**Kick-off: AC servo motor with holding brake and absolute encoder**

Machine builders who buy from us want a 1.5 kW servo motor for ball screws, belts and gearboxes, including vertical axes that must not drop when power fails. They order for series machines and hold few spares. A stopped machine costs them more than the motor does, and a changed part must fit first time. We plan 12,000 a year, as a middle-priced product.

**Drive.** 7.16 N m at 2000 rpm, 21.6 N m peak, 3000 rpm top speed. The amplifier is three-phase, 200 V class, with 9 A continuous and 27 A peak. It reads a 17-bit absolute position over a serial line and has a 3.6 V battery for counting turns with the power off.

**Brake.** Holds 8.3 N m without power. It is released by 24 V DC at no more than 1 A. A worn lining must be changed without pulling a bearing.

**Machine side.** The flange is 130 mm square, with a 110 h7 pilot 3 mm high and four holes for M8 on a 145 mm circle. The screws go in from the motor's side. The shaft's end is 24 h6, plain and 50 mm long, with its tip 55 mm in front of the flange. It takes 980 N across the tip and 490 N along it. Bearings last 20,000 hours at rated speed under the full side load.

**Room.** At most 225 mm behind the flange's face, 125 mm above the shaft's axis and 12.5 kg.

**Cables.** The customers' plugs fit MIL-DTL-5015 receptacles: shell 22 for power and brake, shell 20 for the encoder. Both point upward.

**Surroundings.** 0 to 40 °C, coolant spray and chips, IP65. There is no cooling air.

**Making.** We machine, grind, wind, varnish and assemble in house. Our suppliers cover the usual motor trade: plastics, pressings, forgings, castings of every sort, weldments, profiles, powder metal, magnets, electronics and standard parts.

**Design reasoning**

Distances "behind" are measured from the flange's mounting face.

**1. What the loads ask**
- Rated power is 7.16 N m × 209 rad/s = 1.5 kW.
- The bearings' middles lie 15 and 151 mm behind. With 980 N at the tip, the front one carries 980 × 206/136 = 1,484 N and the rear one 980 × 70/136 = 504 N.
- The shaft is most stressed where its 24 mm end begins: 980 N × 50 mm gives 36 MPa in bending. Even tripled for notches, it stays well under C45's fatigue limit of some 250 MPa.

**2. Torque inside 225 mm**
- I use permanent magnets and a coil on each tooth: 12 teeth, 8 poles, a 73 mm core.
- An overlapping winding needs about 20 mm of end turns at each end, where tooth coils need 7.6. It would push everything behind it 12.4 mm back, to 215 of the 225 mm, and add copper that makes no torque, so it loses.
- The rotor is 77 mm across in a 78 mm bore. Rated torque needs 7.16/(2π × 0.0385² × 0.073) = 10.5 kPa of shear at its surface, which is modest for a closed motor.
- Each coil has 22 turns of 1.2 mm wire, and four in series make a phase. At 9 A the copper carries 8 A/mm² and loses about 63 W cold (17 m and 0.26 ohm a phase) and some 90 W hot.
- I estimate 7.7 N m at 9 A and 21.7 N m at 27 A with the magnets at 100 °C. The back voltage at 3000 rpm is then 0.856 N m/A × 314/√3 = 155 V, under the 200 V supply, but cold magnets and the winding's drop are still to be added.
- Sixteen NdFeB arcs lie in two rows, 7.5° apart to soften cogging. Each is glued and held under a glass band.

**3. A housing that lets the M8 screws in**
- The frame is a 6063-T6 extrusion between two cast brackets, held by four long M5 bolts.
- A one-piece cast barrel has fewer joints. But 1.5° of draft over 112 mm takes 2.9 mm, and the wall between the 118 mm stator seat and the 130 mm square is only 6 mm.
- The corners are notched with an 11 mm radius, which leaves 1.3 mm round a 13 mm screw head.
- The core is 0.2 mm larger than its seat. Aluminium outgrows steel here by 1.35 µm per kelvin, so the nominal fit grips to about 165 °C. A pin backs it up.

**4. Bearings: one fixed, one floating**
- The front bearing is a 6206 (C = 20.3 kN), clamped by a retainer and three M6 screws. With the rotor's weight it carries about 1,505 N: (20.3/1.505)³ million turns is 20,500 h at 2000 rpm. A 6205, at about 14 kN, would last some 7,000 h.
- A 6306 is 72 mm across and does not fit inside the screws' 70 mm circle.
- The rear 6204 slides against a 90 N wave washer. It sits in a steel sleeve, because a bare aluminium seat would open by about 0.04 mm more than the bearing at 100 °C.

**5. A brake that wraps round the rear bearing**
- Springs grip and the coil releases, so a power cut holds the load. A permanent-magnet brake has no spline and no lash, but too much coil current makes it grip again. On a plain 24 V supply I prefer springs.
- The brake lies behind the stator, and the rear bearing's hub reaches 10 mm into the magnet body. In front of the stator, a lining change would mean drawing the rotor.
- Six springs press 26.2 N/mm × 3.2 mm = 84 N each. Two faces × 0.28 × 504 N × 0.041 m = 11.6 N m. With the gap worn from 0.2 to 0.4 mm this is still about 10.8 N m.
- The disc's splined bore is over 48 mm across, so it passes over the 47 mm bearing.
- The 30 ohm coil draws 24/30 = 0.8 A.

**6. Position without a homing run**
- A 39 mm glass code disc sits on a hub drawn onto a 1:10 taper of the shaft. An infrared emitter shines through a mask and the disc onto the encoder board.
- A ring magnet on the same hub lets the board count turns on the battery. The board's detector, turn sensor and circuits aren't in the model yet.

**7. Keeping water out and leads in order**
- O-rings close both bracket spigots, a lip seal closes the shaft, gaskets lie under the pedestal, cover and receptacles, and sealing washers lie under the face and brake screws.
- All coil ends meet on a ring-shaped FR4 board. Three phase leads and two brake leads rise through one slot in the frame, lined by the pedestal gasket's collar, to the power receptacle.
- The earth lead has its own M4 screw on bare metal of the frame.
- Six encoder leads end in a keyed plug. A loop in them lets the cover be held aside while the plug goes in.

**How the main families are made at 12,000 a year**
- Front bracket: gravity die-cast A356, which suits its thick flange. The bearing seat, spigot and pilot are turned.
- Rear bracket, pedestal, encoder cover and encoder base: die-cast A380 with draft. The pedestal is used as cast; the others are machined at fits, joints and threads.
- Frame: extruded, sawn and bored. Its outside and its bolt ways keep one section from end to end.
- Stator and rotor sheets: M400-50A, 0.5 mm, stamped and bonded, 146 of each.
- Tooth insulators: moulded PBT-GF30. Slot wedges: an extruded profile of the same. Slot liners: folded polyester film.
- Shaft: turned C45, hardened at the seal's track, ground at the fits.
- Sleeve, retainer, brake body, spacers and brake hub: sintered, with the working faces or bores ground where a fit or gap depends on them.
- Armature and brake plate: blanked S235, ground flat. Friction disc: hot-pressed phenolic compound.
- Bought: bearings, seals, magnets, brake coil, code disc, mask, emitter, receptacles and standard fasteners.

**Order of assembly**
1. Line the slots, fit the insulators, wind the teeth, push in the wedges, solder the ring board and varnish.
2. Heat the frame to 180 °C, drop the stator in and drive the pin.
3. Shrink the balance plates and rotor core onto the shaft. Add magnets and band, then brake hub, retainer and bearings.
4. Put the rotor into the front bracket, tighten the face screws and press in the seal.
5. Guide the wound frame over the rotor with a fixture, against the magnets' pull.
6. Press the sleeve into the rear bracket and add the wave washer. Build the brake with its disc centred, and screw it in.
7. Fit the rear end with 24 V on the brake, so that the disc floats onto its hub. Fit the long bolts.
8. Fit earth lead, pedestal and power receptacle, then encoder and cover.

To change a lining, unsolder the two brake leads at the power receptacle, then take off the encoder, the rear bracket and the brake's fixed plate. The bearing stays on the shaft, but the encoder's offset must be stored again.

**Check against the brief**
- Rated and peak torque, 3000 rpm: to be tested. The peak estimate is only 0.1 N m above its target. If it falls short, the core must grow longer.
- Brake, 8.3 N m: 11.6 N m calculated, to be tested. With a worn lining it needs a friction of at least 0.22.
- Brake current: met, 0.8 A, or 0.87 A at 0 °C, of 1 A. The release itself is to be tested.
- Lining change without pulling a bearing: met, a bore over 48 mm passes 47 mm.
- Flange, pilot, shaft end, screw access and receptacles: met as drawn, 130 mm square, 110 h7 × 3 mm, 145 mm circle, 24 h6 × 50 mm, 1.3 mm round the heads, shells 22 and 20.
- Length: met, 203 of 225 mm. Height above the axis: met, 111.8 of 125 mm with the cap on.
- Mass: met, about 11 of 12.5 kg by the pieces' volumes.
- Shaft loads of 980 N and 490 N: only 36 MPa in the shaft's end, but the whole load path is to be tested.
- Bearing life under the full side load: met by calculation, about 20,500 h, with only 2 % in hand, so the order must demand C = 20.3 kN. With the full 490 N of thrust as well, I estimate only 13,400 h, or 11,500 h where the wave washer's 90 N adds to it. The buyer is still to be asked whether the 20,000 h include thrust; if so, it takes a 6306 and a wider screw circle.
- Position, 17 bits and turn count: board electronics still to be designed, accuracy to be tested.
- IP65 and continuous load at 40 °C: to be tested.
- Changed parts that fit first time: not shown; the shaft's bearing seats and the spigots still need tolerances.
- Price level: not costed.

Other trade-offs:
- The braked shaft can rock by about 0.35° through spline and guides.
- The brake's gap cannot be adjusted, so wear means a new disc. At a gap of 0.4 mm I estimate that the hot coil pulls 550 N, against 471 N from the springs. With 10 % less voltage it pulls 446 N and the brake stays shut, so the wear limit must come down or the coil grow.
- Between the front bearing's seat and each face screw's hole only 0.8 mm of wall remains. Unless a sum shows that the seat stays round, their circle must widen.
- At the loose end of the tolerances the stator's grip ends near 125 °C, not 165. If the motor runs that hot, the core's size must go up.

design.py (build123d, millimetres) builds the pieces and their assembly, and ends with product, the parts list, where each made piece names the folder of its shop programs. Its other words: bodies: what moves as one, the first standing still; joins: how the copies of a body hold; joints: a tree, each at 0 in the pose drawn; after: joints that move first; flexible: thin and springy; stops: copies that meet at the end of a range; springs: their two ends; cables: drawn only; order: each copy with the way it comes from, and how far; show: about six seconds of the product at work; yearly: how many are made in a year; spec: the ratings, loads, sizes and flows of such a product; drives: what moves each axis; tolerances: datums, sizes and fits that matter, by piece. Part 1 of 3:

FILE: design.py
"""AC servo motor, 1.5 kW at 2000 rpm, 130 mm flange, with holding brake and absolute encoder."""
import math

from build123d import *


# Pieces on the shaft's axis have z along it, toward the rear, and y up. A name that ends in _AT is a distance behind the flange's face.
BODY_L = 203
HALF = 65  # half of the square, and the height of the axis
CLEAR = {3: 3.4, 4: 4.5, 5: 5.5, 6: 6.4}  # clearance holes
PITCH = {3: 0.5, 4: 0.7, 5: 0.8, 6: 1}
LEAD_IN = 0.5  # chamfer at the mouth of a fit
DRAFT = 1.5  # of the die castings

# Flange, 130 square with a pilot of 110 h7 and holes for M8
FLANGE_T, FLANGE_CLIP_D, FLANGE_CORNER_R, FLANGE_DRAFT, FLANGE_EDGE = 12, 165, 5, 3, 0.6
MOUNT_CIRCLE, MOUNT_D = 145, 9
PILOT_D, PILOT_H = 110, 3
RECESS_D, RECESS_AT = 90, -2.5
NECK_INSET = 0.8
FACE_SCREW_CIRCLE, FACE_SCREW_ANGLES, COUNTERBORE_D, COUNTERBORE_AT = 70, (90, 210, 330), 15, 5.2
FACE_SEAL, BRAKE_SEAL = (6.1, 14, 1.5), (5.1, 10, 1)  # sealing washers: bore of the lip, outside, thickness
BOLT_CIRCLE, BOLT_ANGLES, JACK_ANGLES, BOLT_SINK_D = 134, (30, 120, 210, 300), (60, 240), 5.8
BOLT_L, BOLT_THREAD_L, BOLT_SHANK_D, BOLT_HEAD_D, BOLT_KEY, BOLT_KEY_DEEP = 153, 16, 4.5, 8.5, 4, 2.8  # M5 through bolts
SEAL_OD, SEAL_W = 45, 7
SEAL_LIP_D, SEAL_LIP_AT, SEAL_LIP_T = 41, 4.8, 1.2
FRONT_WEB_AT, FRONT_HUB_D, FRONT_HUB_END, FRONT_RELIEF_D = 3.5, 71, 21.3, 49
FRONT_BOSS_D, FRONT_CUP_D, FRONT_CUP_END, FRONT_RIB_T, FRONT_RIB_END = 12, 21, 9, 3, 14

# Frame
FRAME_AT, FRAME_L = 15.5, 112
NOTCH, NOTCH_R, EDGE_R = 42.5, 11, 2.5
SIDE_FALL, SIDE_CROWN_R = 1.8, 100  # the two sides fall away beyond their grooves
GROOVE_W, GROOVE_DEEP, GROOVE_R = 3, 1.4, 0.5
TOP_GROOVES, SIDE_GROOVES = (24.5, 30.5, 36.5), (20.5, 26.5)
FRONT_BORE_D, STATOR_SEAT_D, REAR_BORE_D, BOLT_WAY_D = 116, 118, 122, 6
SPIGOT_L, SPIGOT_WALL, SPIGOT_PLAY = 5, 2.75, 0.03
CORD, RING_GROOVE_DEEP, RING_GROOVE_W, RING_GROOVE_FROM = 1.5, 1.15, 2.15, 1.5
LEAD_SLOT_W, LEAD_SLOT_L, LEAD_SLOT_R, LEAD_SLOT_AT = 23, 11, 3.5, 116.7
PIN_D, PIN_L, PIN_AT = 3, 8, 100  # under the pedestal's gasket
EARTH_X, EARTH_AT, LUG_T, LUG_L = 8.2, 78, 0.8, 12.5
LABEL_L, LABEL_H, LABEL_T, LABEL_AT = 29, 31, 0.2, 68

# Rear bracket, from its joint with the frame
REAR_AT = FRAME_AT + FRAME_L
REAR_L, REAR_EDGE_R, REAR_BOSS_L = 29.5, 1, 36
SEAM_L, SEAM_ANGLE = 1.5, 20  # the bevel along the joint
REAR_FLOOR, REAR_RECESS_D, REAR_RECESS_FLOOR = 25.5, 75, 32.5
REAR_HUB_D, REAR_HUB_END, REAR_RIB_T = 57.5, 15.5, 6.5
SLEEVE_D, SLEEVE_PRESS, SLEEVE_PLAY = 51, 0.08, 0.01  # the steel seat of the floating bearing; its press holds to 150 C
BRAKE_LAND_ID, BRAKE_LAND_OD, BRAKE_RELIEF = 90, 108, 0.8
BRAKE_PILOT_L, BRAKE_PAD_W, BRAKE_PAD_R = 4, 8, 55.5  # four pads, turned to pilot the brake
BRAKE_KEY_W, BRAKE_KEY_R, BRAKE_KEY_PLAY = 4, 31.2, 0.35  # the rib on the hub that clocks the brake
LOBE_CORE, LOBE_CORE_R, LOBE_CORE_L, LOBE_CORE_DRAFT = [(62.7, 13), (62.2, 39.5), (49.8, 39.5)], 1.5, 24, 2

# Encoder cover
GASKET_T, GASKET_SET = 1, 0.8  # free and squeezed
COVER_AT = REAR_AT + REAR_BOSS_L + GASKET_SET
COVER_L, COVER_D, COVER_WALL, COVER_EDGE_R = BODY_L - COVER_AT, 82, 2.5, 3
COVER_SCREW_CIRCLE, COVER_SCREW_ANGLES, COVER_LUG_W, COVER_LUG_T = 94, (45, 135, 225, 315), 11, 6
COVER_SEAT_W, COVER_SEAT_DRAFT = 39.6, 1
COVER_WAY_D = 34

# Receptacles to MIL-DTL-5015: shell 22 with a 1 3/8-18 thread for power, shell 20 with 1 1/4-18 for the encoder
POWER_AT, POWER_TOP, POWER_FLANGE, POWER_HOLES, POWER_THREAD = 101.5, 111, 41, 31.8, 34.9
SIGNAL_AT, SIGNAL_TOP, SIGNAL_FLANGE, SIGNAL_HOLES, SIGNAL_THREAD = 183.5, 81.5, 38, 29.4, 31.75
POWER_BARREL, SIGNAL_BARREL, POWER_WAY_D, SIGNAL_WAY_D = 31.75, 28.6, 33, 30  # the rear barrels, 1 1/4 and 1 1/8 inch, and the holes that take them
SHELL_H, SHELL_FLANGE_T, SHELL_WALL, SHELL_TAIL, SHELL_PITCH, SHELL_TURNS = 22.5, 2.5, 2, 5, 25.4 / 18, 12
INSERT_TOP, INSERT_INSET, PIN_TOP, CUP_L, CONTACT_PRESS = 7, 1.5, 19, 5, 0.05
POWER_PIN_D, POWER_CUP_D, POWER_PIN_R = 2.4, 3.6, 8.4
SIGNAL_PIN_D, SIGNAL_CUP_D, SIGNAL_PIN_R = 1.6, 2.4, (4.2, 9)
CAP_WALL, CAP_BRIM, POWER_CAP_L, SIGNAL_CAP_L = 0.8, 3, 11.5, 15
WASHER_T = 0.5
SPRING_WASHER, EARTH_WASHER = (3.1, 6.2, 0.8), (4.1, 7.6, 0.9)  # DIN 127 B: bore, outside, thickness
POWER_SEAT = POWER_TOP - SHELL_H - GASKET_SET
SIGNAL_SEAT = SIGNAL_TOP - SHELL_H - GASKET_SET

# Pedestal, about the power receptacle's axis; rows: share of its height, half width, front corners, front middle, rear
PEDESTAL_H = POWER_SEAT - HALF
PEDESTAL_ROWS = [(0, 21.5, 29.5, 32.5, 23.2), (0.5, 21.1, 28.3, 31.2, 22.4), (1, 20.7, 25.5, 28.2, 21.4)]
PEDESTAL_WALL, PEDESTAL_TOP_T, PEDESTAL_R, PEDESTAL_EDGE_R = 3.2, 3, 2, 0.8
COLUMN_D = 8.4  # the columns keep the screws outside the sealed room
RIM_W, STOP_D, GASKET_PLAY = 1.2, 5.8, 0.2  # a bare rim below and four bare stops on top set the gaskets' squeeze, and earth pedestal and shell
GROMMET_T, GROMMET_L, LUG_WINDOW_D, LUG_WINDOW_W = 1, 5, 10, 6

# Bearings: bore, outside, width
FRONT_BEARING, FRONT_BEARING_AT = (30, 62, 16), 7  # 6206, C 20.3 kN: 20,000 h under 980 N at the shaft's tip
REAR_BEARING, REAR_BEARING_AT = (20, 47, 14), 144  # 6204
WAVE_H, BALL_SHARE = 2.2, 0.28
COLLAR_AT = FRONT_BEARING_AT + FRONT_BEARING[2]
RETAINER_OD, RETAINER_ID, RETAINER_T, RETAINER_RECESS, RETAINER_PLAY = 82, 55, 6, 1.5, 0.3
RETAINER_AT = COLLAR_AT - RETAINER_RECESS

# Stator, 12 teeth. In a tooth's own frame x runs outward along it and y across it
CORE_AT, SHEET_T, SHEETS = 36.5, 0.5, 146
CORE_L = SHEETS * SHEET_T
TEETH, STATOR_BORE, STATOR_SHRINK = 12, 78, 0.2  # the frame outgrows the core by 1.35 um a kelvin, so it grips up to 165 C
TOOTH_W, SHOE_BACK, SLOT_FLOOR, SLOT_FLOOR_W, SLOT_MOUTH, SLOT_R = 11, 40.4, 52.8, 22, 3, 0.3
PIN_NOTCH_DEEP, STACK_HOLE_D = 2.3, 2
LINER_T, LINER_R, LINER_OUT, LINER_PLAY = 0.25, 0.25, 2.4, 0.02  # one film lines the whole slot, and stands out of the core at both ends
WEDGE_W, WEDGE_T, WEDGE_BLADE_T, WEDGE_OUT = 6.4, 0.8, 1.2, 7
SADDLE_T, SADDLE_R, CHEEK_H, CHEEK_T, INNER_CHEEK_W, OUTER_CHEEK_W = 3.5, 1, 7.6, 1.2, 18, 21
PEG_R, PEG_D, PEG_H, PEG_BOSS_D = 54.7, 1.6, 2.4, 3
WIRE_D, ENAMEL, WIRE_PITCH, WIRE_BEND_R, WIRE_TAIL = 1.2, 0.035, 1.32, 1.7, 10  # grade 2 enamel
# 22 turns in three layers leave a lane of 3.2 down each slot for a needle of 2.5: the rows of each layer, from the yoke
WINDING = [range(7, -1, -1), range(1, 8), range(6, -1, -1)]
ROWS = 9
RING_BOARD_AT = CORE_AT + CORE_L + CHEEK_H
RING_BOARD_OD, RING_BOARD_ID, BOARD_T = 115, 76, 1.6
PHASE_PADS, PHASE_PAD_W, PHASE_PAD_L = [(x, 50.5) for x in (-8.2, -3.4, 3.4)], 2.2, 6  # the leads are lap-soldered, lie flat toward the frame's slot, and are set fast by the varnish

# Rotor, 8 poles in two rows; with the magnets at 100 C it gives 7.7 N m at 9 A and 21.7 at 27 A
POLES, ROW_SKEW, ROTOR_CORE_D, ROTOR_BORE, RIB_W, RIB_H = 8, 7.5, 69, 32, 1.4, 0.9
TAB_W, TAB_H, TAB_WAY_DEEP, TAB_PLAY = 3, 1.1, 1.4, 0.05  # the sheets' key, and its way in the shaft
MAGNET_T, MAGNET_EDGE, MAGNET_L, MAGNET_PLAY, BAND_T = 3.75, 1.5, CORE_L / 2 - 0.1, 0.1, 0.25
BALANCE_D, BALANCE_T, BALANCE_CIRCLE, BALANCE_HOLE_D = 74, 3, 56, 5

# Brake, 24 V, 19 W. Two faces x 0.28 x 500 N x 41 mm hold 11.5 N m; the hot coil pulls 1100 N over the new gap, and 550 N over one worn to 0.4
BRAKE_OD, BRAKE_BORE, BRAKE_BODY_L, BRAKE_PILOT_PLAY, BRAKE_EDGE = 112, 59, 18.5, 0.06, 0.3
COIL_GROOVE_ID, COIL_GROOVE_OD, BRAKE_POCKET_DEEP, POTTING = 73, 91, 13, 0.2
BRAKE_GAP, ARMATURE_T, DISC_T, BRAKE_PLATE_T, BRAKE_PLATE_ID, BRAKE_PLATE_OD = 0.2, 4.5, 4.3, 2.9, 58, 111
BRAKE_BODY_AT = REAR_AT + REAR_FLOOR - BRAKE_BODY_L
ARMATURE_AT = BRAKE_BODY_AT - BRAKE_GAP - ARMATURE_T
DISC_AT = ARMATURE_AT - DISC_T
SPACER_L = BRAKE_BODY_AT - DISC_AT
SPACER_CIRCLE, SPACER_ANGLES, SPACER_D, SPACER_PLAY = 100, (60, 180, 300), 7.5, 0.1
SPRING_CIRCLE, SPRING_ANGLES, SPRING_D, SPRING_WIRE, SPRING_POCKET_D = 101.5, range(45, 360, 60), 7, 1.3, 7.5
SPRING_L, SPRING_FREE, SPRING_COILS = BRAKE_POCKET_DEEP + BRAKE_GAP, 16.4, 6  # 84 N each
BRAKE_SCREW_CIRCLE, BRAKE_SCREW_ANGLES = 100, (30, 150, 270)
BRAKE_LEAD_ANGLE, BRAKE_LEAD_W, BRAKE_LEAD_NOTCH_R = 82, 6, 48
DISC_OD, LINING_ID, DISC_WEB_T = 91.5, 73, 3.7
SPLINES, SPLINE_ROOT_D, SPLINE_TIP_D, SPLINE_ROOT_W, SPLINE_TIP_W = 12, 48, 54, 7.4, 5.6  # the disc passes over the rear bearing
SPLINE_PLAY, SPLINE_ROOM, SPLINE_LEAD_IN, SPLINE_LAND = 0.05, 0.3, 1, 0.2  # at each flank; over the tips; the bevel at each end, and the flat at its foot
HUB_AT, HUB_L, HUB_BORE = 123, 16, 25
KEY_W, KEY_L, KEY_SUNK, KEY_HUB_DEEP = 6, 14, 3.5, 2.8  # DIN 6885

# Encoder
BASE_AT = REAR_AT + REAR_BOSS_L
BASE_D, BASE_T, BASE_PILOT_D, BASE_PILOT_L, BASE_BORE = 69, 3, 26, 2.5, 19
BASE_SCREW_CIRCLE, BASE_SCREW_ANGLES = 61, (90, 210, 330)
POST_CIRCLE, POST_ANGLES, POST_D, POST_H = 57, (30, 150, 270), 7, 18.5
DOWEL_ANGLES, DOWEL_D, DOWEL_L, DOWEL_SUNK, DOWEL_PLAY = (115, 295), 2, 6, 4, 0.05  # they locate the board
SHROUD_ID, SHROUD_T, SHROUD_H = 47, 2, 16
EMITTER_D, EMITTER_L, EMITTER_FLANGE_D, EMITTER_LEADS, EMITTER_SEAT_D = 4.7, 6, 5.4, 2.54, 5.9  # TO-46; the seat takes its largest flange, 5.84
TRACK_R, EMITTER_BOSS_W, EMITTER_BOSS_H, EMITTER_SLOT_W = 17.5, 10.5, 13.7, 3.6
MASK_W, MASK_T, MASK_R, MASK_SUNK, MASK_PLAY = 7.5, 0.5, 1, 0.3, 0.04
CODE_DISC_AT, CODE_DISC_D, CODE_DISC_T = 178, 39, 1
DISC_HUB_AT, DISC_HUB_L, DISC_HUB_D, DISC_SPIGOT_D, DISC_PIN_AT = 168, 12, 20, 16, 172
TURN_MAGNET, NOSE_D, NOSE_L = (8, 12, 3), 7.9, 2  # the magnet that turns are counted by, and its seat on the hub
BOARD_AT, BOARD_D, BOARD_HOLE_D = BASE_AT + POST_H, 66, 14
SOCKET_Y, SOCKET_W, SOCKET_L, SOCKET_H, SOCKET_PITCH, PLUG_L, PLUG_IN = 28, 10.8, 4.1, 4.3, 1.25, 5.7, 3  # JST GH, 6 ways
EMITTER_PADS = [(30, -1.6), (30, 1.6)]

# Shaft: the end is 24 h6, 50 long
SHAFT_D, SHAFT_OUT, SHAFT_END_L, SHAFT_FILLET, SHAFT_CHAMFER = 24, 55, 50, 1.2, 1
SEAL_TRACK_D, SEAL_NOSE_D, SEAL_NOSE_L = 29.96, 28, 1.8
COLLAR_D, CORE_PRESS, CORE_SEAT_END, SHAFT_BACK_D = 36, 0.06, 114, 29
BEARING_PRESS, SLIP = 0.01, 0.02
FRONT_CLIP, HUB_CLIP = (28.6, 1.5, 3.5, 5), (23.9, 1.2, 3, 4.4)  # DIN 471: groove, thickness, back, lugs
CLIP_PLAY, RELIEF_W, RELIEF_DEEP = 0.1, 1.5, 0.3
STUB_D, STUB_AT, STUB_END, STUB_TAPER = 10, 159, 177, 1 / 10  # the taper centres and drives the disc hub
PIN_WAY_R, PIN_WAY_PLAY = 3.5, 0.04  # the floor of the slot that clocks it
CENTRE_D = 4

# Blind threads: size, depth of the thread, depth of the drill
STUB_TAP, SPACER_TAP, BRAKE_TAP = (4, 10.5, 12.5), (4, 9.5, 11.5), (5, 9.5, 12)
COVER_TAP, SMALL_TAP = (4, 6.8, 8.1), (3, 7.5, 9)
BASE_TAP, PEDESTAL_TAP = (3, 6, 7.2), (3, 5.5, 6.3)
DOWEL_HOLE = (1.9, 4.3, 5)  # drill, depth reamed, depth drilled

BOTTOM = (Align.CENTER, Align.CENTER, Align.MIN)


def slope(degrees):
    return math.tan(math.radians(degrees))


def polar(r, degrees):
    return r * math.cos(math.radians(degrees)), r * math.sin(math.radians(degrees))


def spun(point, degrees):
    c, s = polar(1, degrees)
    return point[0] * c - point[1] * s, point[0] * s + point[1] * c


def on_circle(d, angles, z=0):
    return [(*polar(d / 2, a), z) for a in angles]


def square(side):
    return [(x * side / 2, y * side / 2) for x, y in ((1, 1), (-1, 1), (-1, -1), (1, -1))]


def outline(corners, plane=Plane.XY):
    """A sketch through corners (x, y) or (x, y, radius)."""
    with BuildSketch(plane) as sketch:
        with BuildLine():
            Polyline(*[c[:2] for c in corners], close=True)
        make_face()
        for radius in {c[2] for c in corners if len(c) > 2}:
            spots = [c[:2] for c in corners if c[2:] == (radius,)]
            fillet([v for v in sketch.vertices() if any(math.dist((v.X, v.Y), s) < 1e-4 for s in spots)], radius)
    return sketch.sketch


def half_section(corners):
    """The half section (radius, z) of a round feature, to revolve about z."""
    return outline(corners, Plane.XZ)


def ring(inside, outside, start, end):
    return half_section([(inside / 2, start), (outside / 2, start), (outside / 2, end), (inside / 2, end)])


def discs(places, d):
    """Circles at places (x, y, z), to extrude."""
    with BuildSketch(Plane.XY.offset(places[0][2])) as sketch:
        with Locations(*[p[:2] for p in places]):
            Circle(d / 2)
    return sketch.sketch


def blind_thread(size, threaded, drilled):
    """What drill and tap take away, from z = 0 down."""
    core = (size - PITCH[size]) / 2
    with BuildPart() as hole:
        revolve(half_section([(0, 0), (size / 2, 0), (size / 2, -threaded), (core, -threaded), (core, -drilled), (0, -drilled - core * slope(31))]), Axis.Z)
    return hole.part


def body_corners(inset=0, grooves=False):
    """The notched square of frame and brackets, anticlockwise."""
    half, notch = HALF - inset, NOTCH - inset

    def side(places, fall):
        corners = []
        for middle in sorted([*places, *[-p for p in places]]) if grooves else []:
            a, b = middle - GROOVE_W / 2, middle + GROOVE_W / 2
            corners += [(half, a, GROOVE_R), (half - GROOVE_DEEP, a, GROOVE_R), (half - GROOVE_DEEP, b, GROOVE_R), (half, b, GROOVE_R)]
        if fall and not grooves:
            corners = [(half, way * (places[-1] + GROOVE_W / 2), SIDE_CROWN_R) for way in (-1, 1)]
        return [(half - fall, -notch, EDGE_R - inset), *corners, (half - fall, notch, EDGE_R - inset), (notch, notch, NOTCH_R + inset)]

    return [(*spun(c, 90 * k), c[2]) for k in range(4) for c in (side(TOP_GROOVES, 0) if k % 2 else side(SIDE_GROOVES, SIDE_FALL))]


def spigot_corners(bore, face, way):
    """The outside of a spigot with its O-ring groove, from the bracket's face to its tip."""
    r, root = (bore - SPIGOT_PLAY) / 2, bore / 2 - RING_GROOVE_DEEP
    a, b = RING_GROOVE_FROM, RING_GROOVE_FROM + RING_GROOVE_W
    return [(x, face + way * z) for x, z in [(r, 0), (r, a), (root, a), (root, b), (r, b), (r, SPIGOT_L - LEAD_IN), (r - LEAD_IN, SPIGOT_L)]]


# ---------------------------------------------------------------- housing

def flange_outline(z):
    with BuildSketch(Plane.XY.offset(z)) as sketch:
        Rectangle(2 * HALF, 2 * HALF)
        Circle(FLANGE_CLIP_D / 2, mode=Mode.INTERSECT)
        fillet(sketch.vertices(), FLANGE_CORNER_R)
    return sketch.sketch


PILOT_CORNERS = [(PILOT_D / 2, 0), (PILOT_D / 2, LEAD_IN - PILOT_H), (PILOT_D / 2 - LEAD_IN, -PILOT_H), (RECESS_D / 2 + 0.3, -PILOT_H), (RECESS_D / 2 - 0.2, RECESS_AT)]
SEAL_BORE_CORNERS = [(SEAL_OD / 2 + LEAD_IN, RECESS_AT), (SEAL_OD / 2, RECESS_AT + 2 * LEAD_IN), (SEAL_OD / 2, SEAL_LIP_AT), (SEAL_LIP_D / 2, SEAL_LIP_AT)]
FRONT_SEAT_CORNERS = [(FRONT_BEARING[1] / 2 + LEAD_IN, FRONT_HUB_END), (FRONT_BEARING[1] / 2, FRONT_HUB_END - LEAD_IN), (FRONT_BEARING[1] / 2, FRONT_BEARING_AT),
                      (FRONT_RELIEF_D / 2, FRONT_BEARING_AT), (FRONT_RELIEF_D / 2, SEAL_LIP_AT + SEAL_LIP_T), (SEAL_LIP_D / 2, SEAL_LIP_AT + SEAL_LIP_T)]
MOUNT_HOLES = on_circle(MOUNT_CIRCLE, range(45, 360, 90))


def make_front_bracket():
    tip, inside = FRAME_AT + SPIGOT_L, FRONT_BORE_D / 2 - SPIGOT_WALL
    lean = slope(2 * DRAFT)
    with BuildPart() as bracket:
        extrude(outline(body_corners(NECK_INSET), Plane.XY.offset(FLANGE_T)), FRAME_AT - FLANGE_T)
        draft(bracket.faces().filter_by(Axis.Z, reverse=True), Plane.XY.offset(FLANGE_T), FLANGE_DRAFT)
        extrude(flange_outline(FLANGE_EDGE), FLANGE_T - FLANGE_EDGE, taper=FLANGE_DRAFT)
        extrude(flange_outline(FLANGE_EDGE), -FLANGE_EDGE, taper=45)
        revolve(half_section([(0, 0), *PILOT_CORNERS, (0, RECESS_AT)]), Axis.Z)
        revolve(half_section([(0, FRAME_AT), *spigot_corners(FRONT_BORE_D, FRAME_AT, 1), (inside, tip), (FRONT_HUB_D / 2, FRONT_HUB_END), (0, FRONT_HUB_END)]), Axis.Z)
        # the back is cored out round the bearing hub
        deep = FRONT_HUB_END - FRONT_WEB_AT
        revolve(half_section([(FRONT_HUB_D / 2, FRONT_HUB_END), (FRONT_HUB_D / 2 + deep * lean, FRONT_WEB_AT, 1.5), (inside - (tip - FRONT_WEB_AT) * lean, FRONT_WEB_AT, 1.5), (inside, tip)]), Axis.Z, mode=Mode.SUBTRACT)
        for d, end in ((FRONT_BOSS_D, FRONT_HUB_END), (FRONT_CUP_D, FRONT_CUP_END)):
            extrude(discs(on_circle(FACE_SCREW_CIRCLE, FACE_SCREW_ANGLES, end), d), FRONT_WEB_AT - end, taper=-2 * DRAFT)
        with BuildSketch(Plane.XY.offset(FRONT_WEB_AT)):
            with PolarLocations((FRONT_HUB_D / 2 + inside) / 2, 6):
                Rectangle(inside - FRONT_HUB_D / 2 + 3, FRONT_RIB_T + 1)
        extrude(amount=FRONT_RIB_END - FRONT_WEB_AT, taper=2 * DRAFT)
        revolve(half_section([(0, RECESS_AT), *SEAL_BORE_CORNERS, *FRONT_SEAT_CORNERS[::-1], (0, FRONT_HUB_END)]), Axis.Z, mode=Mode.SUBTRACT)
        extrude(discs(MOUNT_HOLES, MOUNT_D), FRAME_AT, mode=Mode.SUBTRACT)
        with Locations(*[Location(p, (180, 0, 0)) for p in on_circle(FACE_SCREW_CIRCLE, FACE_SCREW_ANGLES, RECESS_AT)]):
            CounterBoreHole(CLEAR[6] / 2, COUNTERBORE_D / 2, COUNTERBORE_AT - RECESS_AT, FRONT_HUB_END - RECESS_AT)
        with Locations(*[Location(p, (180, 0, 0)) for p in on_circle(BOLT_CIRCLE, BOLT_ANGLES + JACK_ANGLES)]):
            CounterSinkHole(5 / 2, BOLT_SINK_D / 2, FRAME_AT, 90)
    return bracket.part


REAR_BORE_END = FRAME_L - SPIGOT_L - 3 * LEAD_IN
FRAME_BORE_CORNERS = [(REAR_BORE_D / 2 + LEAD_IN, FRAME_L), (REAR_BORE_D / 2, FRAME_L - 2 * LEAD_IN), (REAR_BORE_D / 2, REAR_BORE_END), (STATOR_SEAT_D / 2 + LEAD_IN, REAR_BORE_END),
                      (STATOR_SEAT_D / 2, REAR_BORE_END - 3 * LEAD_IN), (STATOR_SEAT_D / 2, CORE_AT - FRAME_AT),
                      (FRONT_BORE_D / 2, CORE_AT - FRAME_AT), (FRONT_BORE_D / 2, 2 * LEAD_IN), (FRONT_BORE_D / 2 + LEAD_IN, 0)]
# holes in the frame's top: x and the distance behind the flange
PEDESTAL_SCREWS = [(x, POWER_AT + y) for x, y in square(POWER_HOLES)]
TOP_HOLES_DEEP = 12


def make_frame():
    top = Plane(origin=(0, HALF, -FRAME_AT), x_dir=(1, 0, 0), z_dir=(0, -1, 0))
    with BuildPart() as frame:
        extrude(outline(body_corners(grooves=True)), FRAME_L)
        extrude(discs(on_circle(BOLT_CIRCLE, BOLT_ANGLES), BOLT_WAY_D), FRAME_L, mode=Mode.SUBTRACT)
        revolve(half_section([(0, FRAME_L), *FRAME_BORE_CORNERS, (0, 0)]), Axis.Z, mode=Mode.SUBTRACT)
        with BuildSketch(top):
            with Locations((0, LEAD_SLOT_AT)):
                RectangleRounded(LEAD_SLOT_W, LEAD_SLOT_L, LEAD_SLOT_R)
            with Locations((EARTH_X, EARTH_AT)):
                Circle(4 / 2)
            with Locations((0, PIN_AT)):
                Circle(PIN_D / 2)
        extrude(amount=TOP_HOLES_DEEP, mode=Mode.SUBTRACT)
        with Locations(*[Location(top.from_local_coords(p), (-90, 0, 0)) for p in PEDESTAL_SCREWS]):
            add(blind_thread(*PEDESTAL_TAP), mode=Mode.SUBTRACT)
    return frame.part


def cover_outline(z, grow=0):
    """The round joint face of the encoder cover, with its four lugs."""
    with BuildSketch(Plane.XY.offset(z)) as sketch:
        Circle(COVER_D / 2 + grow)
        for angle in COVER_SCREW_ANGLES[:2]:
            SlotCenterToCenter(COVER_SCREW_CIRCLE, COVER_LUG_W + 2 * grow, rotation=angle)
    return sketch.sketch


WAVE_SEAT = REAR_BEARING_AT + REAR_BEARING[2] + WAVE_H - REAR_AT
REAR_SEAT_CORNERS = [(SLEEVE_D / 2 + LEAD_IN, REAR_HUB_END), (SLEEVE_D / 2, REAR_HUB_END + LEAD_IN), (SLEEVE_D / 2, WAVE_SEAT),
                     (BASE_PILOT_D / 2, WAVE_SEAT), (BASE_PILOT_D / 2, REAR_BOSS_L - LEAD_IN), (BASE_PILOT_D / 2 + LEAD_IN, REAR_BOSS_L)]
BRAKE_PILOT_AT = REAR_FLOOR - BRAKE_PILOT_L
BRAKE_PILOT_CORNERS = [(BRAKE_OD / 2 + LEAD_IN, BRAKE_PILOT_AT), (BRAKE_OD / 2, BRAKE_PILOT_AT + LEAD_IN), (BRAKE_OD / 2, REAR_FLOOR, 0.2)]
REAR_INSIDE_R = REAR_BORE_D / 2 - SPIGOT_WALL
REAR_WALL_R = REAR_INSIDE_R - (REAR_FLOOR + BRAKE_RELIEF + SPIGOT_L) * slope(DRAFT)


def lobe_pockets():
    corners = [(*corner, LOBE_CORE_R) for corner in LOBE_CORE]
    with BuildSketch() as sketch:
        with PolarLocations(0, 4):
            add(outline(corners))
            add(outline([(x, -y, r) for x, y, r in corners[::-1]]))
    return sketch.sketch


def brake_key(z, play=0):
    with BuildSketch(Plane.XY.offset(z)) as sketch:
        with Locations((0, BRAKE_KEY_R + 2 * play)):
            RectangleRounded(BRAKE_KEY_W + 2 * play, BRAKE_KEY_W + 2 * play, 0.8, align=(Align.CENTER, Align.MAX))
    return sketch.sketch


def brake_pads():  # as cast
    with BuildPart() as pads:
        with BuildSketch(Plane.XY.offset(BRAKE_PILOT_AT)):
            with PolarLocations(BRAKE_PAD_R, len(BOLT_ANGLES), start_angle=BOLT_ANGLES[0]):
                Rectangle(REAR_INSIDE_R - BRAKE_PAD_R, BRAKE_PAD_W, align=(Align.MIN, Align.CENTER))
        extrude(amount=BRAKE_PILOT_L + 2 * BRAKE_RELIEF, taper=-DRAFT)
    return pads.part


def make_rear_bracket():
    relief, lean = REAR_FLOOR + BRAKE_RELIEF, slope(2 * DRAFT)
    with BuildPart() as bracket:
        extrude(outline(body_corners(), Plane.XY.offset(SEAM_L)), REAR_L - SEAM_L, taper=DRAFT)
        fillet(bracket.edges().group_by(Axis.Z)[-1], REAR_EDGE_R)
        extrude(outline(body_corners(), Plane.XY.offset(SEAM_L)), -SEAM_L, taper=SEAM_ANGLE)
        extrude(cover_outline(REAR_BOSS_L), REAR_L - REAR_BOSS_L, taper=-2 * DRAFT)
        revolve(half_section([(0, 0), *spigot_corners(REAR_BORE_D, 0, -1), (0, -SPIGOT_L)]), Axis.Z)
        # the room of the brake, its pilot and land, and the bearing hub that stands inside the brake
        deep = REAR_RECESS_FLOOR - relief
        revolve(half_section([(0, -SPIGOT_L), (REAR_INSIDE_R, -SPIGOT_L), (REAR_WALL_R, relief, 1), (BRAKE_LAND_OD / 2 + BRAKE_RELIEF, relief), (BRAKE_LAND_OD / 2, REAR_FLOOR),
                         (BRAKE_LAND_ID / 2, REAR_FLOOR), (BRAKE_LAND_ID / 2 - BRAKE_RELIEF, relief), (REAR_RECESS_D / 2, relief), (REAR_RECESS_D / 2 - deep * lean, REAR_RECESS_FLOOR, 1.5),
                         (REAR_HUB_D / 2 + (REAR_RECESS_FLOOR - REAR_HUB_END) * slope(DRAFT), REAR_RECESS_FLOOR, 1.5), (REAR_HUB_D / 2, REAR_HUB_END), (0, REAR_HUB_END)]), Axis.Z, mode=Mode.SUBTRACT)
        with BuildSketch(Plane.XY.offset(relief + 1)):
            with PolarLocations((REAR_HUB_D + REAR_RECESS_D) / 4, 3, start_angle=BASE_SCREW_ANGLES[0]):
                Rectangle((REAR_RECESS_D - REAR_HUB_D) / 2 + 2, REAR_RIB_T)
        extrude(amount=deep, taper=-2 * DRAFT)
        add(brake_pads())
        revolve(half_section([(BRAKE_LAND_OD / 2, BRAKE_PILOT_AT), *BRAKE_PILOT_CORNERS, (BRAKE_LAND_OD / 2, REAR_FLOOR)]), Axis.Z, mode=Mode.SUBTRACT)
        extrude(brake_key(REAR_HUB_END + 1), relief - REAR_HUB_END + 1, taper=-DRAFT)
        revolve(half_section([(0, REAR_HUB_END), *REAR_SEAT_CORNERS, (0, REAR_BOSS_L)]), Axis.Z, mode=Mode.SUBTRACT)
        extrude(lobe_pockets(), LOBE_CORE_L, taper=LOBE_CORE_DRAFT, mode=Mode.SUBTRACT)
        extrude(discs(on_circle(BOLT_CIRCLE, BOLT_ANGLES), CLEAR[5]), REAR_L, mode=Mode.SUBTRACT)
        extrude(discs(on_circle(BRAKE_SCREW_CIRCLE, BRAKE_SCREW_ANGLES, REAR_FLOOR), CLEAR[5]), REAR_L - REAR_FLOOR, mode=Mode.SUBTRACT)
        for circle, angles, tap in ((COVER_SCREW_CIRCLE, COVER_SCREW_ANGLES, COVER_TAP), (BASE_SCREW_CIRCLE, BASE_SCREW_ANGLES, BASE_TAP)):
            with Locations(*on_circle(circle, angles, REAR_BOSS_L)):
                add(blind_thread(*tap), mode=Mode.SUBTRACT)
    return bracket.part


SLEEVE_L, SLEEVE_EDGE = WAVE_SEAT - REAR_HUB_END, 0.4
SLEEVE_OUTSIDE = [((SLEEVE_D + SLEEVE_PRESS) / 2 - x, z) for x, z in ((0, 0), (0, SLEEVE_L - 2 * SLEEVE_EDGE), (SLEEVE_EDGE, SLEEVE_L))]
SLEEVE_INSIDE = [((REAR_BEARING[1] + SLEEVE_PLAY) / 2 + x, z) for x, z in ((SLEEVE_EDGE, 0), (0, 2 * SLEEVE_EDGE), (0, SLEEVE_L))]


def make_bearing_sleeve():  # its bore has the size that it keeps once pressed in
    with BuildPart() as sleeve:
        revolve(half_section(SLEEVE_OUTSIDE + SLEEVE_INSIDE[::-1]), Axis.Z)
    return sleeve.part


COVER_SEAT = Plane(origin=(0, SIGNAL_SEAT, SIGNAL_AT - COVER_AT), x_dir=(1, 0, 0), z_dir=(0, 1, 0))


def cover_room():
    inside, end = COVER_D / 2 - COVER_WALL, COVER_L - COVER_WALL
    return half_section([(0, 0), (inside, 0), (inside - end * slope(DRAFT), end, 1.5), (0, end)])


def cover_way():
    with BuildSketch(COVER_SEAT) as sketch:
        Circle(COVER_WAY_D / 2)
    return sketch.sketch


def make_encoder_cover():
    end = 2 * (SIGNAL_AT - COVER_AT)
    narrow = COVER_SEAT_W / 2 - end * slope(COVER_SEAT_DRAFT)
    with BuildPart() as cover:
        revolve(half_section([(0, 0), (COVER_D / 2, 0), (COVER_D / 2 - COVER_L * slope(DRAFT), COVER_L, COVER_EDGE_R), (0, COVER_L)]), Axis.Z)
        with BuildSketch():
            for angle in COVER_SCREW_ANGLES[:2]:
                SlotCenterToCenter(COVER_SCREW_CIRCLE, COVER_LUG_W, rotation=angle)
        extrude(amount=COVER_LUG_T, taper=2 * DRAFT)
        seat = outline([(-COVER_SEAT_W / 2, 0), (COVER_SEAT_W / 2, 0), (narrow, end, 1), (-narrow, end, 1)], Plane.XZ.offset(-SIGNAL_SEAT))
        extrude(seat, SIGNAL_SEAT - COVER_D / 4, dir=(0, -1, 0))
        revolve(cover_room(), Axis.Z, mode=Mode.SUBTRACT)
        extrude(cover_way(), COVER_D / 4 - SIGNAL_SEAT, taper=DRAFT, mode=Mode.SUBTRACT)
        extrude(discs(on_circle(COVER_SCREW_CIRCLE, COVER_SCREW_ANGLES), CLEAR[4]), COVER_LUG_T, mode=Mode.SUBTRACT)
        with Locations(COVER_SEAT):
            with Locations(*square(SIGNAL_HOLES)):
                add(blind_thread(*SMALL_TAP), mode=Mode.SUBTRACT)
    return cover.part


def pedestal_outline(row, inset=0, z=0):
    _, half, corner, middle, rear = row
    half, corner, middle, rear = half - inset, corner - inset, middle - inset, rear - inset
    with BuildSketch(Plane.XY.offset(z)) as sketch:
        with BuildLine():
            Polyline((half, -corner), (half, rear), (-half, rear), (-half, -corner))
            ThreePointArc((-half, -corner), (0, -middle), (half, -corner))
        make_face()
        fillet(sketch.vertices(), max(PEDESTAL_R - inset, 1))
    return sketch.sketch


def pedestal_room():
    """The hollow between the four screw columns, which lean on the side walls; the rear ones fill their corners."""
    near, far, r = (POWER_HOLES - COLUMN_D) / 2, POWER_HOLES, COLUMN_D / 2 - 0.2
    with BuildPart() as room:
        loft([pedestal_outline(row, PEDESTAL_WALL, row[0] * (PEDESTAL_H - PEDESTAL_TOP_T)) for row in PEDESTAL_ROWS])
        with BuildSketch():
            add(outline([(near, -near - COLUMN_D, r), (far, -near - COLUMN_D), (far, -near), (near, -near, r)]))
            add(outline([(near, near, r), (far, near), (far, far), (near, far)]))
            mirror(about=Plane.YZ)
        extrude(amount=PEDESTAL_H, dir=(0, 0, 1), taper=-DRAFT, mode=Mode.SUBTRACT)
    return room.part


def pedestal_screw_ways():
    with BuildPart() as ways:
        extrude(discs([(*p, PEDESTAL_H + GASKET_SET) for p in square(POWER_HOLES)], CLEAR[3]), -PEDESTAL_H - GASKET_SET, taper=-DRAFT)
    return ways.part


def make_pedestal():
    with BuildPart() as pedestal:
        loft([pedestal_outline(row, 0, row[0] * PEDESTAL_H) for row in PEDESTAL_ROWS])
        fillet(pedestal.faces().sort_by(Axis.Z)[-1].edges(), PEDESTAL_EDGE_R)
        extrude(discs([(*p, PEDESTAL_H) for p in square(POWER_HOLES)], STOP_D), GASKET_SET, taper=2 * DRAFT)
        add([pedestal_room(), pedestal_screw_ways()], mode=Mode.SUBTRACT)
        extrude(pedestal_outline(PEDESTAL_ROWS[0], RIM_W), GASKET_SET, taper=2 * DRAFT, mode=Mode.SUBTRACT)
        extrude(discs([(0, 0, PEDESTAL_H)], POWER_WAY_D), -PEDESTAL_TOP_T, taper=-2 * DRAFT, mode=Mode.SUBTRACT)
    return pedestal.part


def lead_slot(inset=0):
    with BuildSketch() as sketch:
        with Locations((0, LEAD_SLOT_AT - POWER_AT)):
            RectangleRounded(LEAD_SLOT_W - 2 * inset, LEAD_SLOT_L - 2 * inset, LEAD_SLOT_R - inset)
    return sketch.sketch


def make_pedestal_gasket():  # its collar is the grommet of the frame's slot
    with BuildPart() as gasket:
        with BuildSketch():
            add(pedestal_outline(PEDESTAL_ROWS[0], RIM_W + GASKET_PLAY))
            with Locations(*square(POWER_HOLES)):
                Circle(CLEAR[3] / 2, mode=Mode.SUBTRACT)
            with Locations((-EARTH_X, EARTH_AT - POWER_AT)):
                Circle(LUG_WINDOW_D / 2, mode=Mode.SUBTRACT)
                RectangleRounded(LUG_WINDOW_W, LUG_L + LUG_WINDOW_W, 2, align=(Align.CENTER, Align.MIN), mode=Mode.SUBTRACT)
        extrude(amount=GASKET_T)
        extrude(lead_slot(), -GROMMET_L, taper=DRAFT)
        extrude(Pos(0, 0, GASKET_T) * lead_slot(GROMMET_T), -GASKET_T - GROMMET_L, taper=DRAFT, mode=Mode.SUBTRACT)
    return gasket.part


COVER_GASKET_ID = REAR_RECESS_D


def make_cover_gasket():
    with BuildPart() as gasket:
        extrude(cover_outline(0), GASKET_T)
        extrude(discs([(0, 0, 0)], COVER_GASKET_ID), GASKET_T, mode=Mode.SUBTRACT)
        extrude(discs(on_circle(COVER_SCREW_CIRCLE, COVER_SCREW_ANGLES), CLEAR[4]), GASKET_T, mode=Mode.SUBTRACT)
    return gasket.part


def make_housing_bolt():
    head, shank, d = BOLT_HEAD_D / 2, BOLT_SHANK_D / 2, 5
    with BuildPart() as bolt:
        revolve(half_section([(0, -BOLT_L), (shank - 0.3, -BOLT_L), (d / 2, 0.5 - BOLT_L), (d / 2, BOLT_THREAD_L - BOLT_L), (shank, BOLT_THREAD_L - BOLT_L), (shank, 0, 0.2),
                         (head, 0), (head, d, 0.5), (0, d)]), Axis.Z)
        with BuildSketch(Plane.XY.offset(d)):
            RegularPolygon(BOLT_KEY / 2, 6, major_radius=False)
        extrude(amount=-BOLT_KEY_DEEP, mode=Mode.SUBTRACT)
    return bolt.part


def make_bearing_retainer():
    with BuildPart() as retainer:
        revolve(ring(RETAINER_ID, RETAINER_OD, 0, RETAINER_T), Axis.Z)
        extrude(discs([(0, 0, 0)], FRONT_BEARING[1] + RETAINER_PLAY), RETAINER_RECESS, mode=Mode.SUBTRACT)
        extrude(discs(on_circle(FACE_SCREW_CIRCLE, FACE_SCREW_ANGLES), 6), RETAINER_T, mode=Mode.SUBTRACT)
    return retainer.part


def make_label():
    with BuildPart() as label:
        with BuildSketch():
            RectangleRounded(LABEL_L, LABEL_H, 1)
        extrude(amount=LABEL_T)
    return label.part


# ---------------------------------------------------------------- stator

HALF_PITCH = 180 / TEETH
TOOTH_ANGLES = [2 * HALF_PITCH * k for k in range(TEETH)]
PEG_HOLES = [polar(PEG_R, a) for a in TOOTH_ANGLES]
SHOE_TIP = SHOE_BACK * slope(HALF_PITCH) - SLOT_MOUTH / 2 / math.cos(math.radians(HALF_PITCH))


def slot_corners():
    """One slot of the lamination, between tooth 0 and tooth 1, from the bore round to the bore."""
    mouth = spun((math.sqrt((STATOR_BORE / 2) ** 2 - (SLOT_MOUTH / 2) ** 2), -SLOT_MOUTH / 2), HALF_PITCH)
    side = [mouth, (SHOE_BACK, SHOE_TIP, SLOT_R), (SHOE_BACK, TOOTH_W / 2, SLOT_R), (SLOT_FLOOR, TOOTH_W / 2, SLOT_R), (SLOT_FLOOR, SLOT_FLOOR_W / 2)]
    return side + [(*spun((c[0], -c[1]), 2 * HALF_PITCH), *c[2:]) for c in side[::-1]]


def make_stator_lamination():
    with BuildPart() as lamination:
        with BuildSketch():
            Circle((STATOR_SEAT_D + STATOR_SHRINK) / 2)
            Circle(STATOR_BORE / 2, mode=Mode.SUBTRACT)
            with PolarLocations(0, TEETH):
                add(outline(slot_corners()), mode=Mode.SUBTRACT)
            with Locations(*PEG_HOLES):
                Circle(STACK_HOLE_D / 2, mode=Mode.SUBTRACT)
            with Locations((0, STATOR_SEAT_D / 2)):
                RectangleRounded(PIN_D, 2 * PIN_NOTCH_DEEP, SLOT_R, mode=Mode.SUBTRACT)
        extrude(amount=SHEET_T)
    return lamination.part


def liner_corners(gap, radius):
    """The slot's wall, moved in by gap, from one shoe's tip to the other; x runs out along the slot's middle."""
    shoe, floor, flank = SHOE_BACK + gap, SLOT_FLOOR - gap, TOOTH_W / 2 + gap
    side = [(shoe, SHOE_TIP), (shoe, flank, radius), (floor, flank, radius), (floor, SLOT_FLOOR_W / 2 - gap * slope(HALF_PITCH / 2), radius)]
    side = [(*spun(c, -HALF_PITCH), *c[2:]) for c in side]
    return side + [(c[0], -c[1], *c[2:]) for c in side[::-1]]


LINER_L, LINER_INSIDE = CORE_L + 2 * LINER_OUT, LINER_PLAY + LINER_T


def make_slot_liner():
    with BuildPart() as liner:
        extrude(outline(liner_corners(LINER_PLAY, LINER_R + LINER_T) + liner_corners(LINER_INSIDE, LINER_R)[::-1]), LINER_L, dir=(0, 0, 1))
    return liner.part


def wedge_corners():
    """The head shuts the slot behind the liner's two flaps, and the blade parts the two phases."""
    tip, _, _, floor = liner_corners(LINER_INSIDE + LINER_PLAY, LINER_R)[:4]
    top = tip[0] + WEDGE_T
    side = [tip, (tip[0] - (WEDGE_W / 2 + tip[1]) * slope(HALF_PITCH), -WEDGE_W / 2), (top, -WEDGE_W / 2), (top, -WEDGE_BLADE_T / 2), (floor[0], -WEDGE_BLADE_T / 2)]
    return side + [(x, -y) for x, y in side[::-1]]


WEDGE_L = CORE_L + 2 * WEDGE_OUT


def make_slot_wedge():
    with BuildPart() as wedge:
        extrude(outline(wedge_corners()), WEDGE_L, dir=(0, 0, 1))
    return wedge.part


def saddle_pocket():
    with BuildPart() as pocket:
        with BuildSketch():
            with Locations(((SHOE_BACK + SLOT_FLOOR) / 2, 0)):
                RectangleRounded(SLOT_FLOOR - SHOE_BACK - CHEEK_T, TOOTH_W - 2 * CHEEK_T, 1)
        extrude(amount=SADDLE_T - CHEEK_T, taper=2)
    return pocket.part


def make_tooth_insulator():
    """The cap on the end of a tooth, between the liners of its two slots. Its post has a peg for the core below and one for the board above."""
    half = TOOTH_W / 2
    with BuildPart() as insulator:
        saddle = outline([(-half, 0), (half, 0), (half, SADDLE_T, SADDLE_R), (-half, SADDLE_T, SADDLE_R)], Plane.YZ.offset(SHOE_BACK - CHEEK_T / 2))
        extrude(saddle, SLOT_FLOOR - SHOE_BACK + CHEEK_T, dir=(1, 0, 0))
        for x, wide in ((SHOE_BACK - CHEEK_T / 2, INNER_CHEEK_W), (SLOT_FLOOR + CHEEK_T / 2, OUTER_CHEEK_W)):
            with BuildSketch():
                with Locations((x, 0)):
                    Rectangle(CHEEK_T, wide)
            extrude(amount=CHEEK_H, taper=0.75)
        add(saddle_pocket(), mode=Mode.SUBTRACT)
        extrude(discs([(PEG_R, 0, 0)], PEG_BOSS_D), CHEEK_H, taper=1)
        extrude(discs([(PEG_R, 0, CHEEK_H)], PEG_D), PEG_H, taper=2)
        extrude(discs([(PEG_R, 0, 0)], STACK_HOLE_D - 0.1), -PEG_H, taper=2)
    return insulator.part


def coil_corners():
    """The wire's way round the tooth, as corners (x, y, z, bend radius, advance in x); z = 0 is the front of the core.
    It steps to the next row in the two front bends, and climbs to the next layer at the rear."""
    row_x = lambda row: (SHOE_BACK + SLOT_FLOOR) / 2 + ((ROWS - 1) / 2 - row) * WIRE_PITCH
    x, rear, bend = row_x(ROWS - 1), CORE_L + WIRE_TAIL, 0
    corners = []
    for layer, rows in enumerate(WINDING):
        flank = TOOTH_W / 2 + LINER_INSIDE + ENAMEL + WIRE_D / 2 + layer * WIRE_PITCH
        over = SADDLE_T + ENAMEL + WIRE_D / 2 + layer * WIRE_PITCH
        for row in rows:
            corners.append((x, flank, rear, bend, 0))
            step, rear, bend = (row_x(row) - x) / 2, CORE_L + over, WIRE_BEND_R + layer * WIRE_PITCH
            corners += [(x, flank, -over, bend, step), (x + step, -flank, -over, bend, step), (row_x(row), -flank, rear, bend, 0)]
            x = row_x(row)
    return corners[:-1] + [(x, -flank, CORE_L + WIRE_TAIL, 0, 0)]


def make_coil():
    corners = coil_corners()
    ways = [Vector(0, b[1] - a[1], b[2] - a[2]).normalized() for a, b in zip(corners, corners[1:])]
    with BuildPart() as coil:
        with BuildLine() as wire:
            end = first = Vector(corners[0][:3])
            for (*corner, radius, step), a, b in zip(corners[1:], ways, ways[1:]):
                start = Vector(corner) - a * radius
                Line(end, start)
                end = Vector(corner) + b * radius + Vector(step, 0, 0)
                if step:
                    turn = Edge.make_helix(4 * abs(step), abs(step), radius, lefthand=step > 0)
                    add(Plane(start + b * radius, x_dir=-b, z_dir=(step, 0, 0)).location * turn)
                else:
                    TangentArc(start, end, tangent=a)
            Line(end, corners[-1][:3])
        with BuildSketch(Plane(first, z_dir=ways[0])):
            Circle(WIRE_D / 2 + ENAMEL)
        sweep(path=wire.wire(), is_frenet=True)
    return coil.part


COIL_STARTS, COIL_ENDS = ([spun(coil_corners()[end], a) for a in TOOTH_ANGLES] for end in (0, -1))
PEG_HOLE_D, WIRE_HOLE_D = PEG_D + 0.3, WIRE_D + 0.35


def make_connection_board():
    with BuildPart() as board:
        with BuildSketch():
            Circle(RING_BOARD_OD / 2)
            Circle(RING_BOARD_ID / 2, mode=Mode.SUBTRACT)
            with Locations(*COIL_STARTS, *COIL_ENDS):
                Circle(WIRE_HOLE_D / 2, mode=Mode.SUBTRACT)
            with Locations(*PEG_HOLES):
                Circle(PEG_HOLE_D / 2, mode=Mode.SUBTRACT)
        extrude(amount=BOARD_T)
    return board.part


# ---------------------------------------------------------------- rotor

FRONT_CLIP_AT, HUB_CLIP_AT = FRONT_BEARING_AT - FRONT_CLIP[1], HUB_AT + HUB_L
KEY_AT = HUB_AT + HUB_L / 2

# the steps behind the shaft's end: diameter, from, to
JOURNALS = [(SEAL_TRACK_D, SHAFT_END_L - SHAFT_OUT + SEAL_NOSE_L, FRONT_CLIP_AT), (FRONT_BEARING[0] + BEARING_PRESS, FRONT_CLIP_AT, COLLAR_AT),
            (COLLAR_D, COLLAR_AT, CORE_AT - BALANCE_T), (ROTOR_BORE + CORE_PRESS, CORE_AT - BALANCE_T, CORE_SEAT_END), (SHAFT_BACK_D, CORE_SEAT_END, HUB_AT),
            (HUB_BORE - SLIP, HUB_AT, REAR_BEARING_AT), (REAR_BEARING[0] + BEARING_PRESS, REAR_BEARING_AT, STUB_AT), (STUB_D, STUB_AT, STUB_END)]
# circlip grooves, and reliefs for the grinding wheel: root diameter, from, width
SHAFT_GROOVES = [(FRONT_CLIP[0], FRONT_CLIP_AT - CLIP_PLAY, FRONT_CLIP[1] + CLIP_PLAY), (HUB_CLIP[0], HUB_CLIP_AT, HUB_CLIP[1] + CLIP_PLAY),
                 (FRONT_BEARING[0] - 2 * RELIEF_DEEP, COLLAR_AT - RELIEF_W, RELIEF_W), (ROTOR_BORE - 2 * RELIEF_DEEP, CORE_AT - BALANCE_T, RELIEF_W),
                 (HUB_BORE - 2 * RELIEF_DEEP, HUB_AT, RELIEF_W), (REAR_BEARING[0] - 2 * RELIEF_DEEP, REAR_BEARING_AT, RELIEF_W)]
# open slots in the top of the shaft, for the sheets' key and the disc hub's pin: width, floor, from, to
SHAFT_SLOTS = [(TAB_W + TAB_PLAY, ROTOR_BORE / 2 - TAB_WAY_DEEP, CORE_AT - TAB_W / 2, CORE_SEAT_END + TAB_W), (DOWEL_D + PIN_WAY_PLAY, PIN_WAY_R, DISC_PIN_AT - DOWEL_D, STUB_END + DOWEL_D)]


def taper_r(station):
    return (STUB_D - (station - DISC_HUB_AT) * STUB_TAPER) / 2


def shaft_corners():
    shoulder = SHAFT_END_L - SHAFT_OUT
    corners = [(SHAFT_D / 2 - SHAFT_CHAMFER, -SHAFT_OUT), (SHAFT_D / 2, SHAFT_CHAMFER - SHAFT_OUT), (SHAFT_D / 2, shoulder, SHAFT_FILLET), (SEAL_NOSE_D / 2, shoulder)]
    for d, start, end in JOURNALS[:2]:
        corners += [(d / 2, start), (d / 2, end)]
    for d, start, end in JOURNALS[2:-1]:
        corners += [(d / 2, start), (d / 2, end - LEAD_IN), (d / 2 - LEAD_IN, end)]
    return corners + [(STUB_D / 2, STUB_AT), (STUB_D / 2, DISC_HUB_AT), (taper_r(STUB_END - LEAD_IN), STUB_END - LEAD_IN), (taper_r(STUB_END) - LEAD_IN, STUB_END)]


def make_shaft():
    with BuildPart() as shaft:
        revolve(half_section([(0, CENTRE_D / 2 / slope(30) - SHAFT_OUT), (CENTRE_D / 2, -SHAFT_OUT), *shaft_corners(), (0, STUB_END)]), Axis.Z)
        for root, start, width in SHAFT_GROOVES:
            revolve(ring(root, 2 * COLLAR_D, start, start + width), Axis.Z, mode=Mode.SUBTRACT)
        with BuildSketch(Plane.XZ.offset(KEY_SUNK - HUB_BORE / 2)):
            with Locations((0, KEY_AT)):
                SlotOverall(KEY_L, KEY_W, rotation=90)
        extrude(amount=-KEY_SUNK, mode=Mode.SUBTRACT)
        for width, floor, start, end in SHAFT_SLOTS:
            with BuildSketch(Plane.XZ.offset(-floor)):
                with Locations((0, (start + end) / 2)):
                    SlotOverall(end - start, width, rotation=90)
            extrude(amount=-KEY_SUNK, mode=Mode.SUBTRACT)
        with Locations((0, 0, STUB_END)):
            add(blind_thread(*STUB_TAP), mode=Mode.SUBTRACT)
    return shaft.part


def make_rotor_lamination():
    """The poles lie half the skew off the key, so that the rear half of the stack, turned over, has the whole skew."""
    with BuildPart() as lamination:
        with BuildSketch():
            Circle(ROTOR_CORE_D / 2)
            with PolarLocations(ROTOR_CORE_D / 2, POLES, start_angle=180 / POLES - ROW_SKEW / 2):
                RectangleRounded(2 * RIB_H, RIB_W, SLOT_R)
            Circle(ROTOR_BORE / 2, mode=Mode.SUBTRACT)
            with Locations((0, ROTOR_BORE / 2)):
                RectangleRounded(TAB_W, 2 * TAB_H, SLOT_R)
        extrude(amount=SHEET_T)
    return lamination.part


def make_magnet():
    seat = ROTOR_CORE_D / 2
    foot, shoulder = (spun((math.sqrt(r * r - (RIB_W / 2 + MAGNET_PLAY) ** 2), -RIB_W / 2 - MAGNET_PLAY), 180 / POLES) for r in (seat, seat + MAGNET_EDGE))
    with BuildPart() as magnet:
        with BuildSketch():
            with BuildLine():
                ThreePointArc((foot[0], -foot[1]), (seat, 0), foot)
                Line(foot, shoulder)
                ThreePointArc(shoulder, (seat + MAGNET_T, 0), (shoulder[0], -shoulder[1]))
                Line((shoulder[0], -shoulder[1]), (foot[0], -foot[1]))
            make_face()
        extrude(amount=MAGNET_L)
    return magnet.part


def make_magnet_band():
    with BuildPart() as band:
        revolve(ring(ROTOR_CORE_D + 2 * MAGNET_T, ROTOR_CORE_D + 2 * (MAGNET_T + BAND_T), 0, CORE_L), Axis.Z)
    return band.part


def chamfered_bore(d, length, edge):
    return [(d / 2 + edge, 0), (d / 2, edge), (d / 2, length - edge), (d / 2 + edge, length)]


BALANCE_HOLES, BALANCE_BORE = on_circle(BALANCE_CIRCLE, range(0, 360, 30)), chamfered_bore(ROTOR_BORE, BALANCE_T, 0.3)


def make_balance_plate():
    with BuildPart() as plate:
        revolve(half_section([*BALANCE_BORE, (BALANCE_D / 2, BALANCE_T), (BALANCE_D / 2, 0)]), Axis.Z)
        extrude(discs(BALANCE_HOLES, BALANCE_HOLE_D), BALANCE_T, mode=Mode.SUBTRACT)
    return plate.part


# ---------------------------------------------------------------- brake

SPACERS, SPRINGS = on_circle(SPACER_CIRCLE, SPACER_ANGLES), on_circle(SPRING_CIRCLE, SPRING_ANGLES)


def radial_slot(start, width, angle):
    """A slot with a round end at radius start, open to the rim of the brake."""
    with BuildSketch() as sketch:
        with PolarLocations(start + BRAKE_OD / 4, 1, start_angle=angle):
            SlotOverall(BRAKE_OD / 2, width)
    return sketch.sketch


BRAKE_OUTSIDE = [((BRAKE_OD - BRAKE_PILOT_PLAY) / 2 - x, z) for x, z in ((0, 0), (0, BRAKE_BODY_L - BRAKE_EDGE), (BRAKE_EDGE, BRAKE_BODY_L))]


def make_brake_body():
    with BuildPart() as body:
        revolve(half_section([(BRAKE_BORE / 2, 0), *BRAKE_OUTSIDE, (BRAKE_BORE / 2, BRAKE_BODY_L)]), Axis.Z)
        extrude(brake_key(0, BRAKE_KEY_PLAY), BRAKE_BODY_L, mode=Mode.SUBTRACT)
        revolve(ring(COIL_GROOVE_ID, COIL_GROOVE_OD, 0, BRAKE_POCKET_DEEP), Axis.Z, mode=Mode.SUBTRACT)
        extrude(discs(SPRINGS, SPRING_POCKET_D), BRAKE_POCKET_DEEP, mode=Mode.SUBTRACT)
        extrude(radial_slot(COIL_GROOVE_ID / 2 + 1, BRAKE_LEAD_W, BRAKE_LEAD_ANGLE), BRAKE_POCKET_DEEP, mode=Mode.SUBTRACT)
        with Locations(*[Location(p, (180, 0, 0)) for p in SPACERS]):
            add(blind_thread(*SPACER_TAP), mode=Mode.SUBTRACT)
        with Locations(*on_circle(BRAKE_SCREW_CIRCLE, BRAKE_SCREW_ANGLES, BRAKE_BODY_L)):
            add(blind_thread(*BRAKE_TAP), mode=Mode.SUBTRACT)
    return body.part


def make_brake_coil():
    with BuildPart() as coil:
        revolve(ring(COIL_GROOVE_ID + 2 * POTTING, COIL_GROOVE_OD - 2 * POTTING, 4 * POTTING, BRAKE_POCKET_DEEP), Axis.Z)
    return coil.part


def make_armature():
    with BuildPart() as armature:
        revolve(ring(BRAKE_PLATE_ID, BRAKE_PLATE_OD, 0, ARMATURE_T), Axis.Z)
        for angle in SPACER_ANGLES:
            extrude(radial_slot((SPACER_CIRCLE - SPACER_D - SPACER_PLAY) / 2, SPACER_D + SPACER_PLAY, angle), ARMATURE_T, mode=Mode.SUBTRACT)
        extrude(radial_slot(BRAKE_LEAD_NOTCH_R, BRAKE_LEAD_W, BRAKE_LEAD_ANGLE), ARMATURE_T, mode=Mode.SUBTRACT)
    return armature.part


def make_brake_plate():
    with BuildPart() as plate:
        revolve(ring(BRAKE_PLATE_ID, BRAKE_PLATE_OD, 0, BRAKE_PLATE_T), Axis.Z)
        extrude(discs(SPACERS, CLEAR[4]), BRAKE_PLATE_T, mode=Mode.SUBTRACT)
        extrude(radial_slot(BRAKE_LEAD_NOTCH_R, BRAKE_LEAD_W, BRAKE_LEAD_ANGLE), BRAKE_PLATE_T, mode=Mode.SUBTRACT)
    return plate.part


def make_brake_spacer():
    with BuildPart() as spacer:
        revolve(ring(4.3, SPACER_D, 0, SPACER_L), Axis.Z)
    return spacer.part
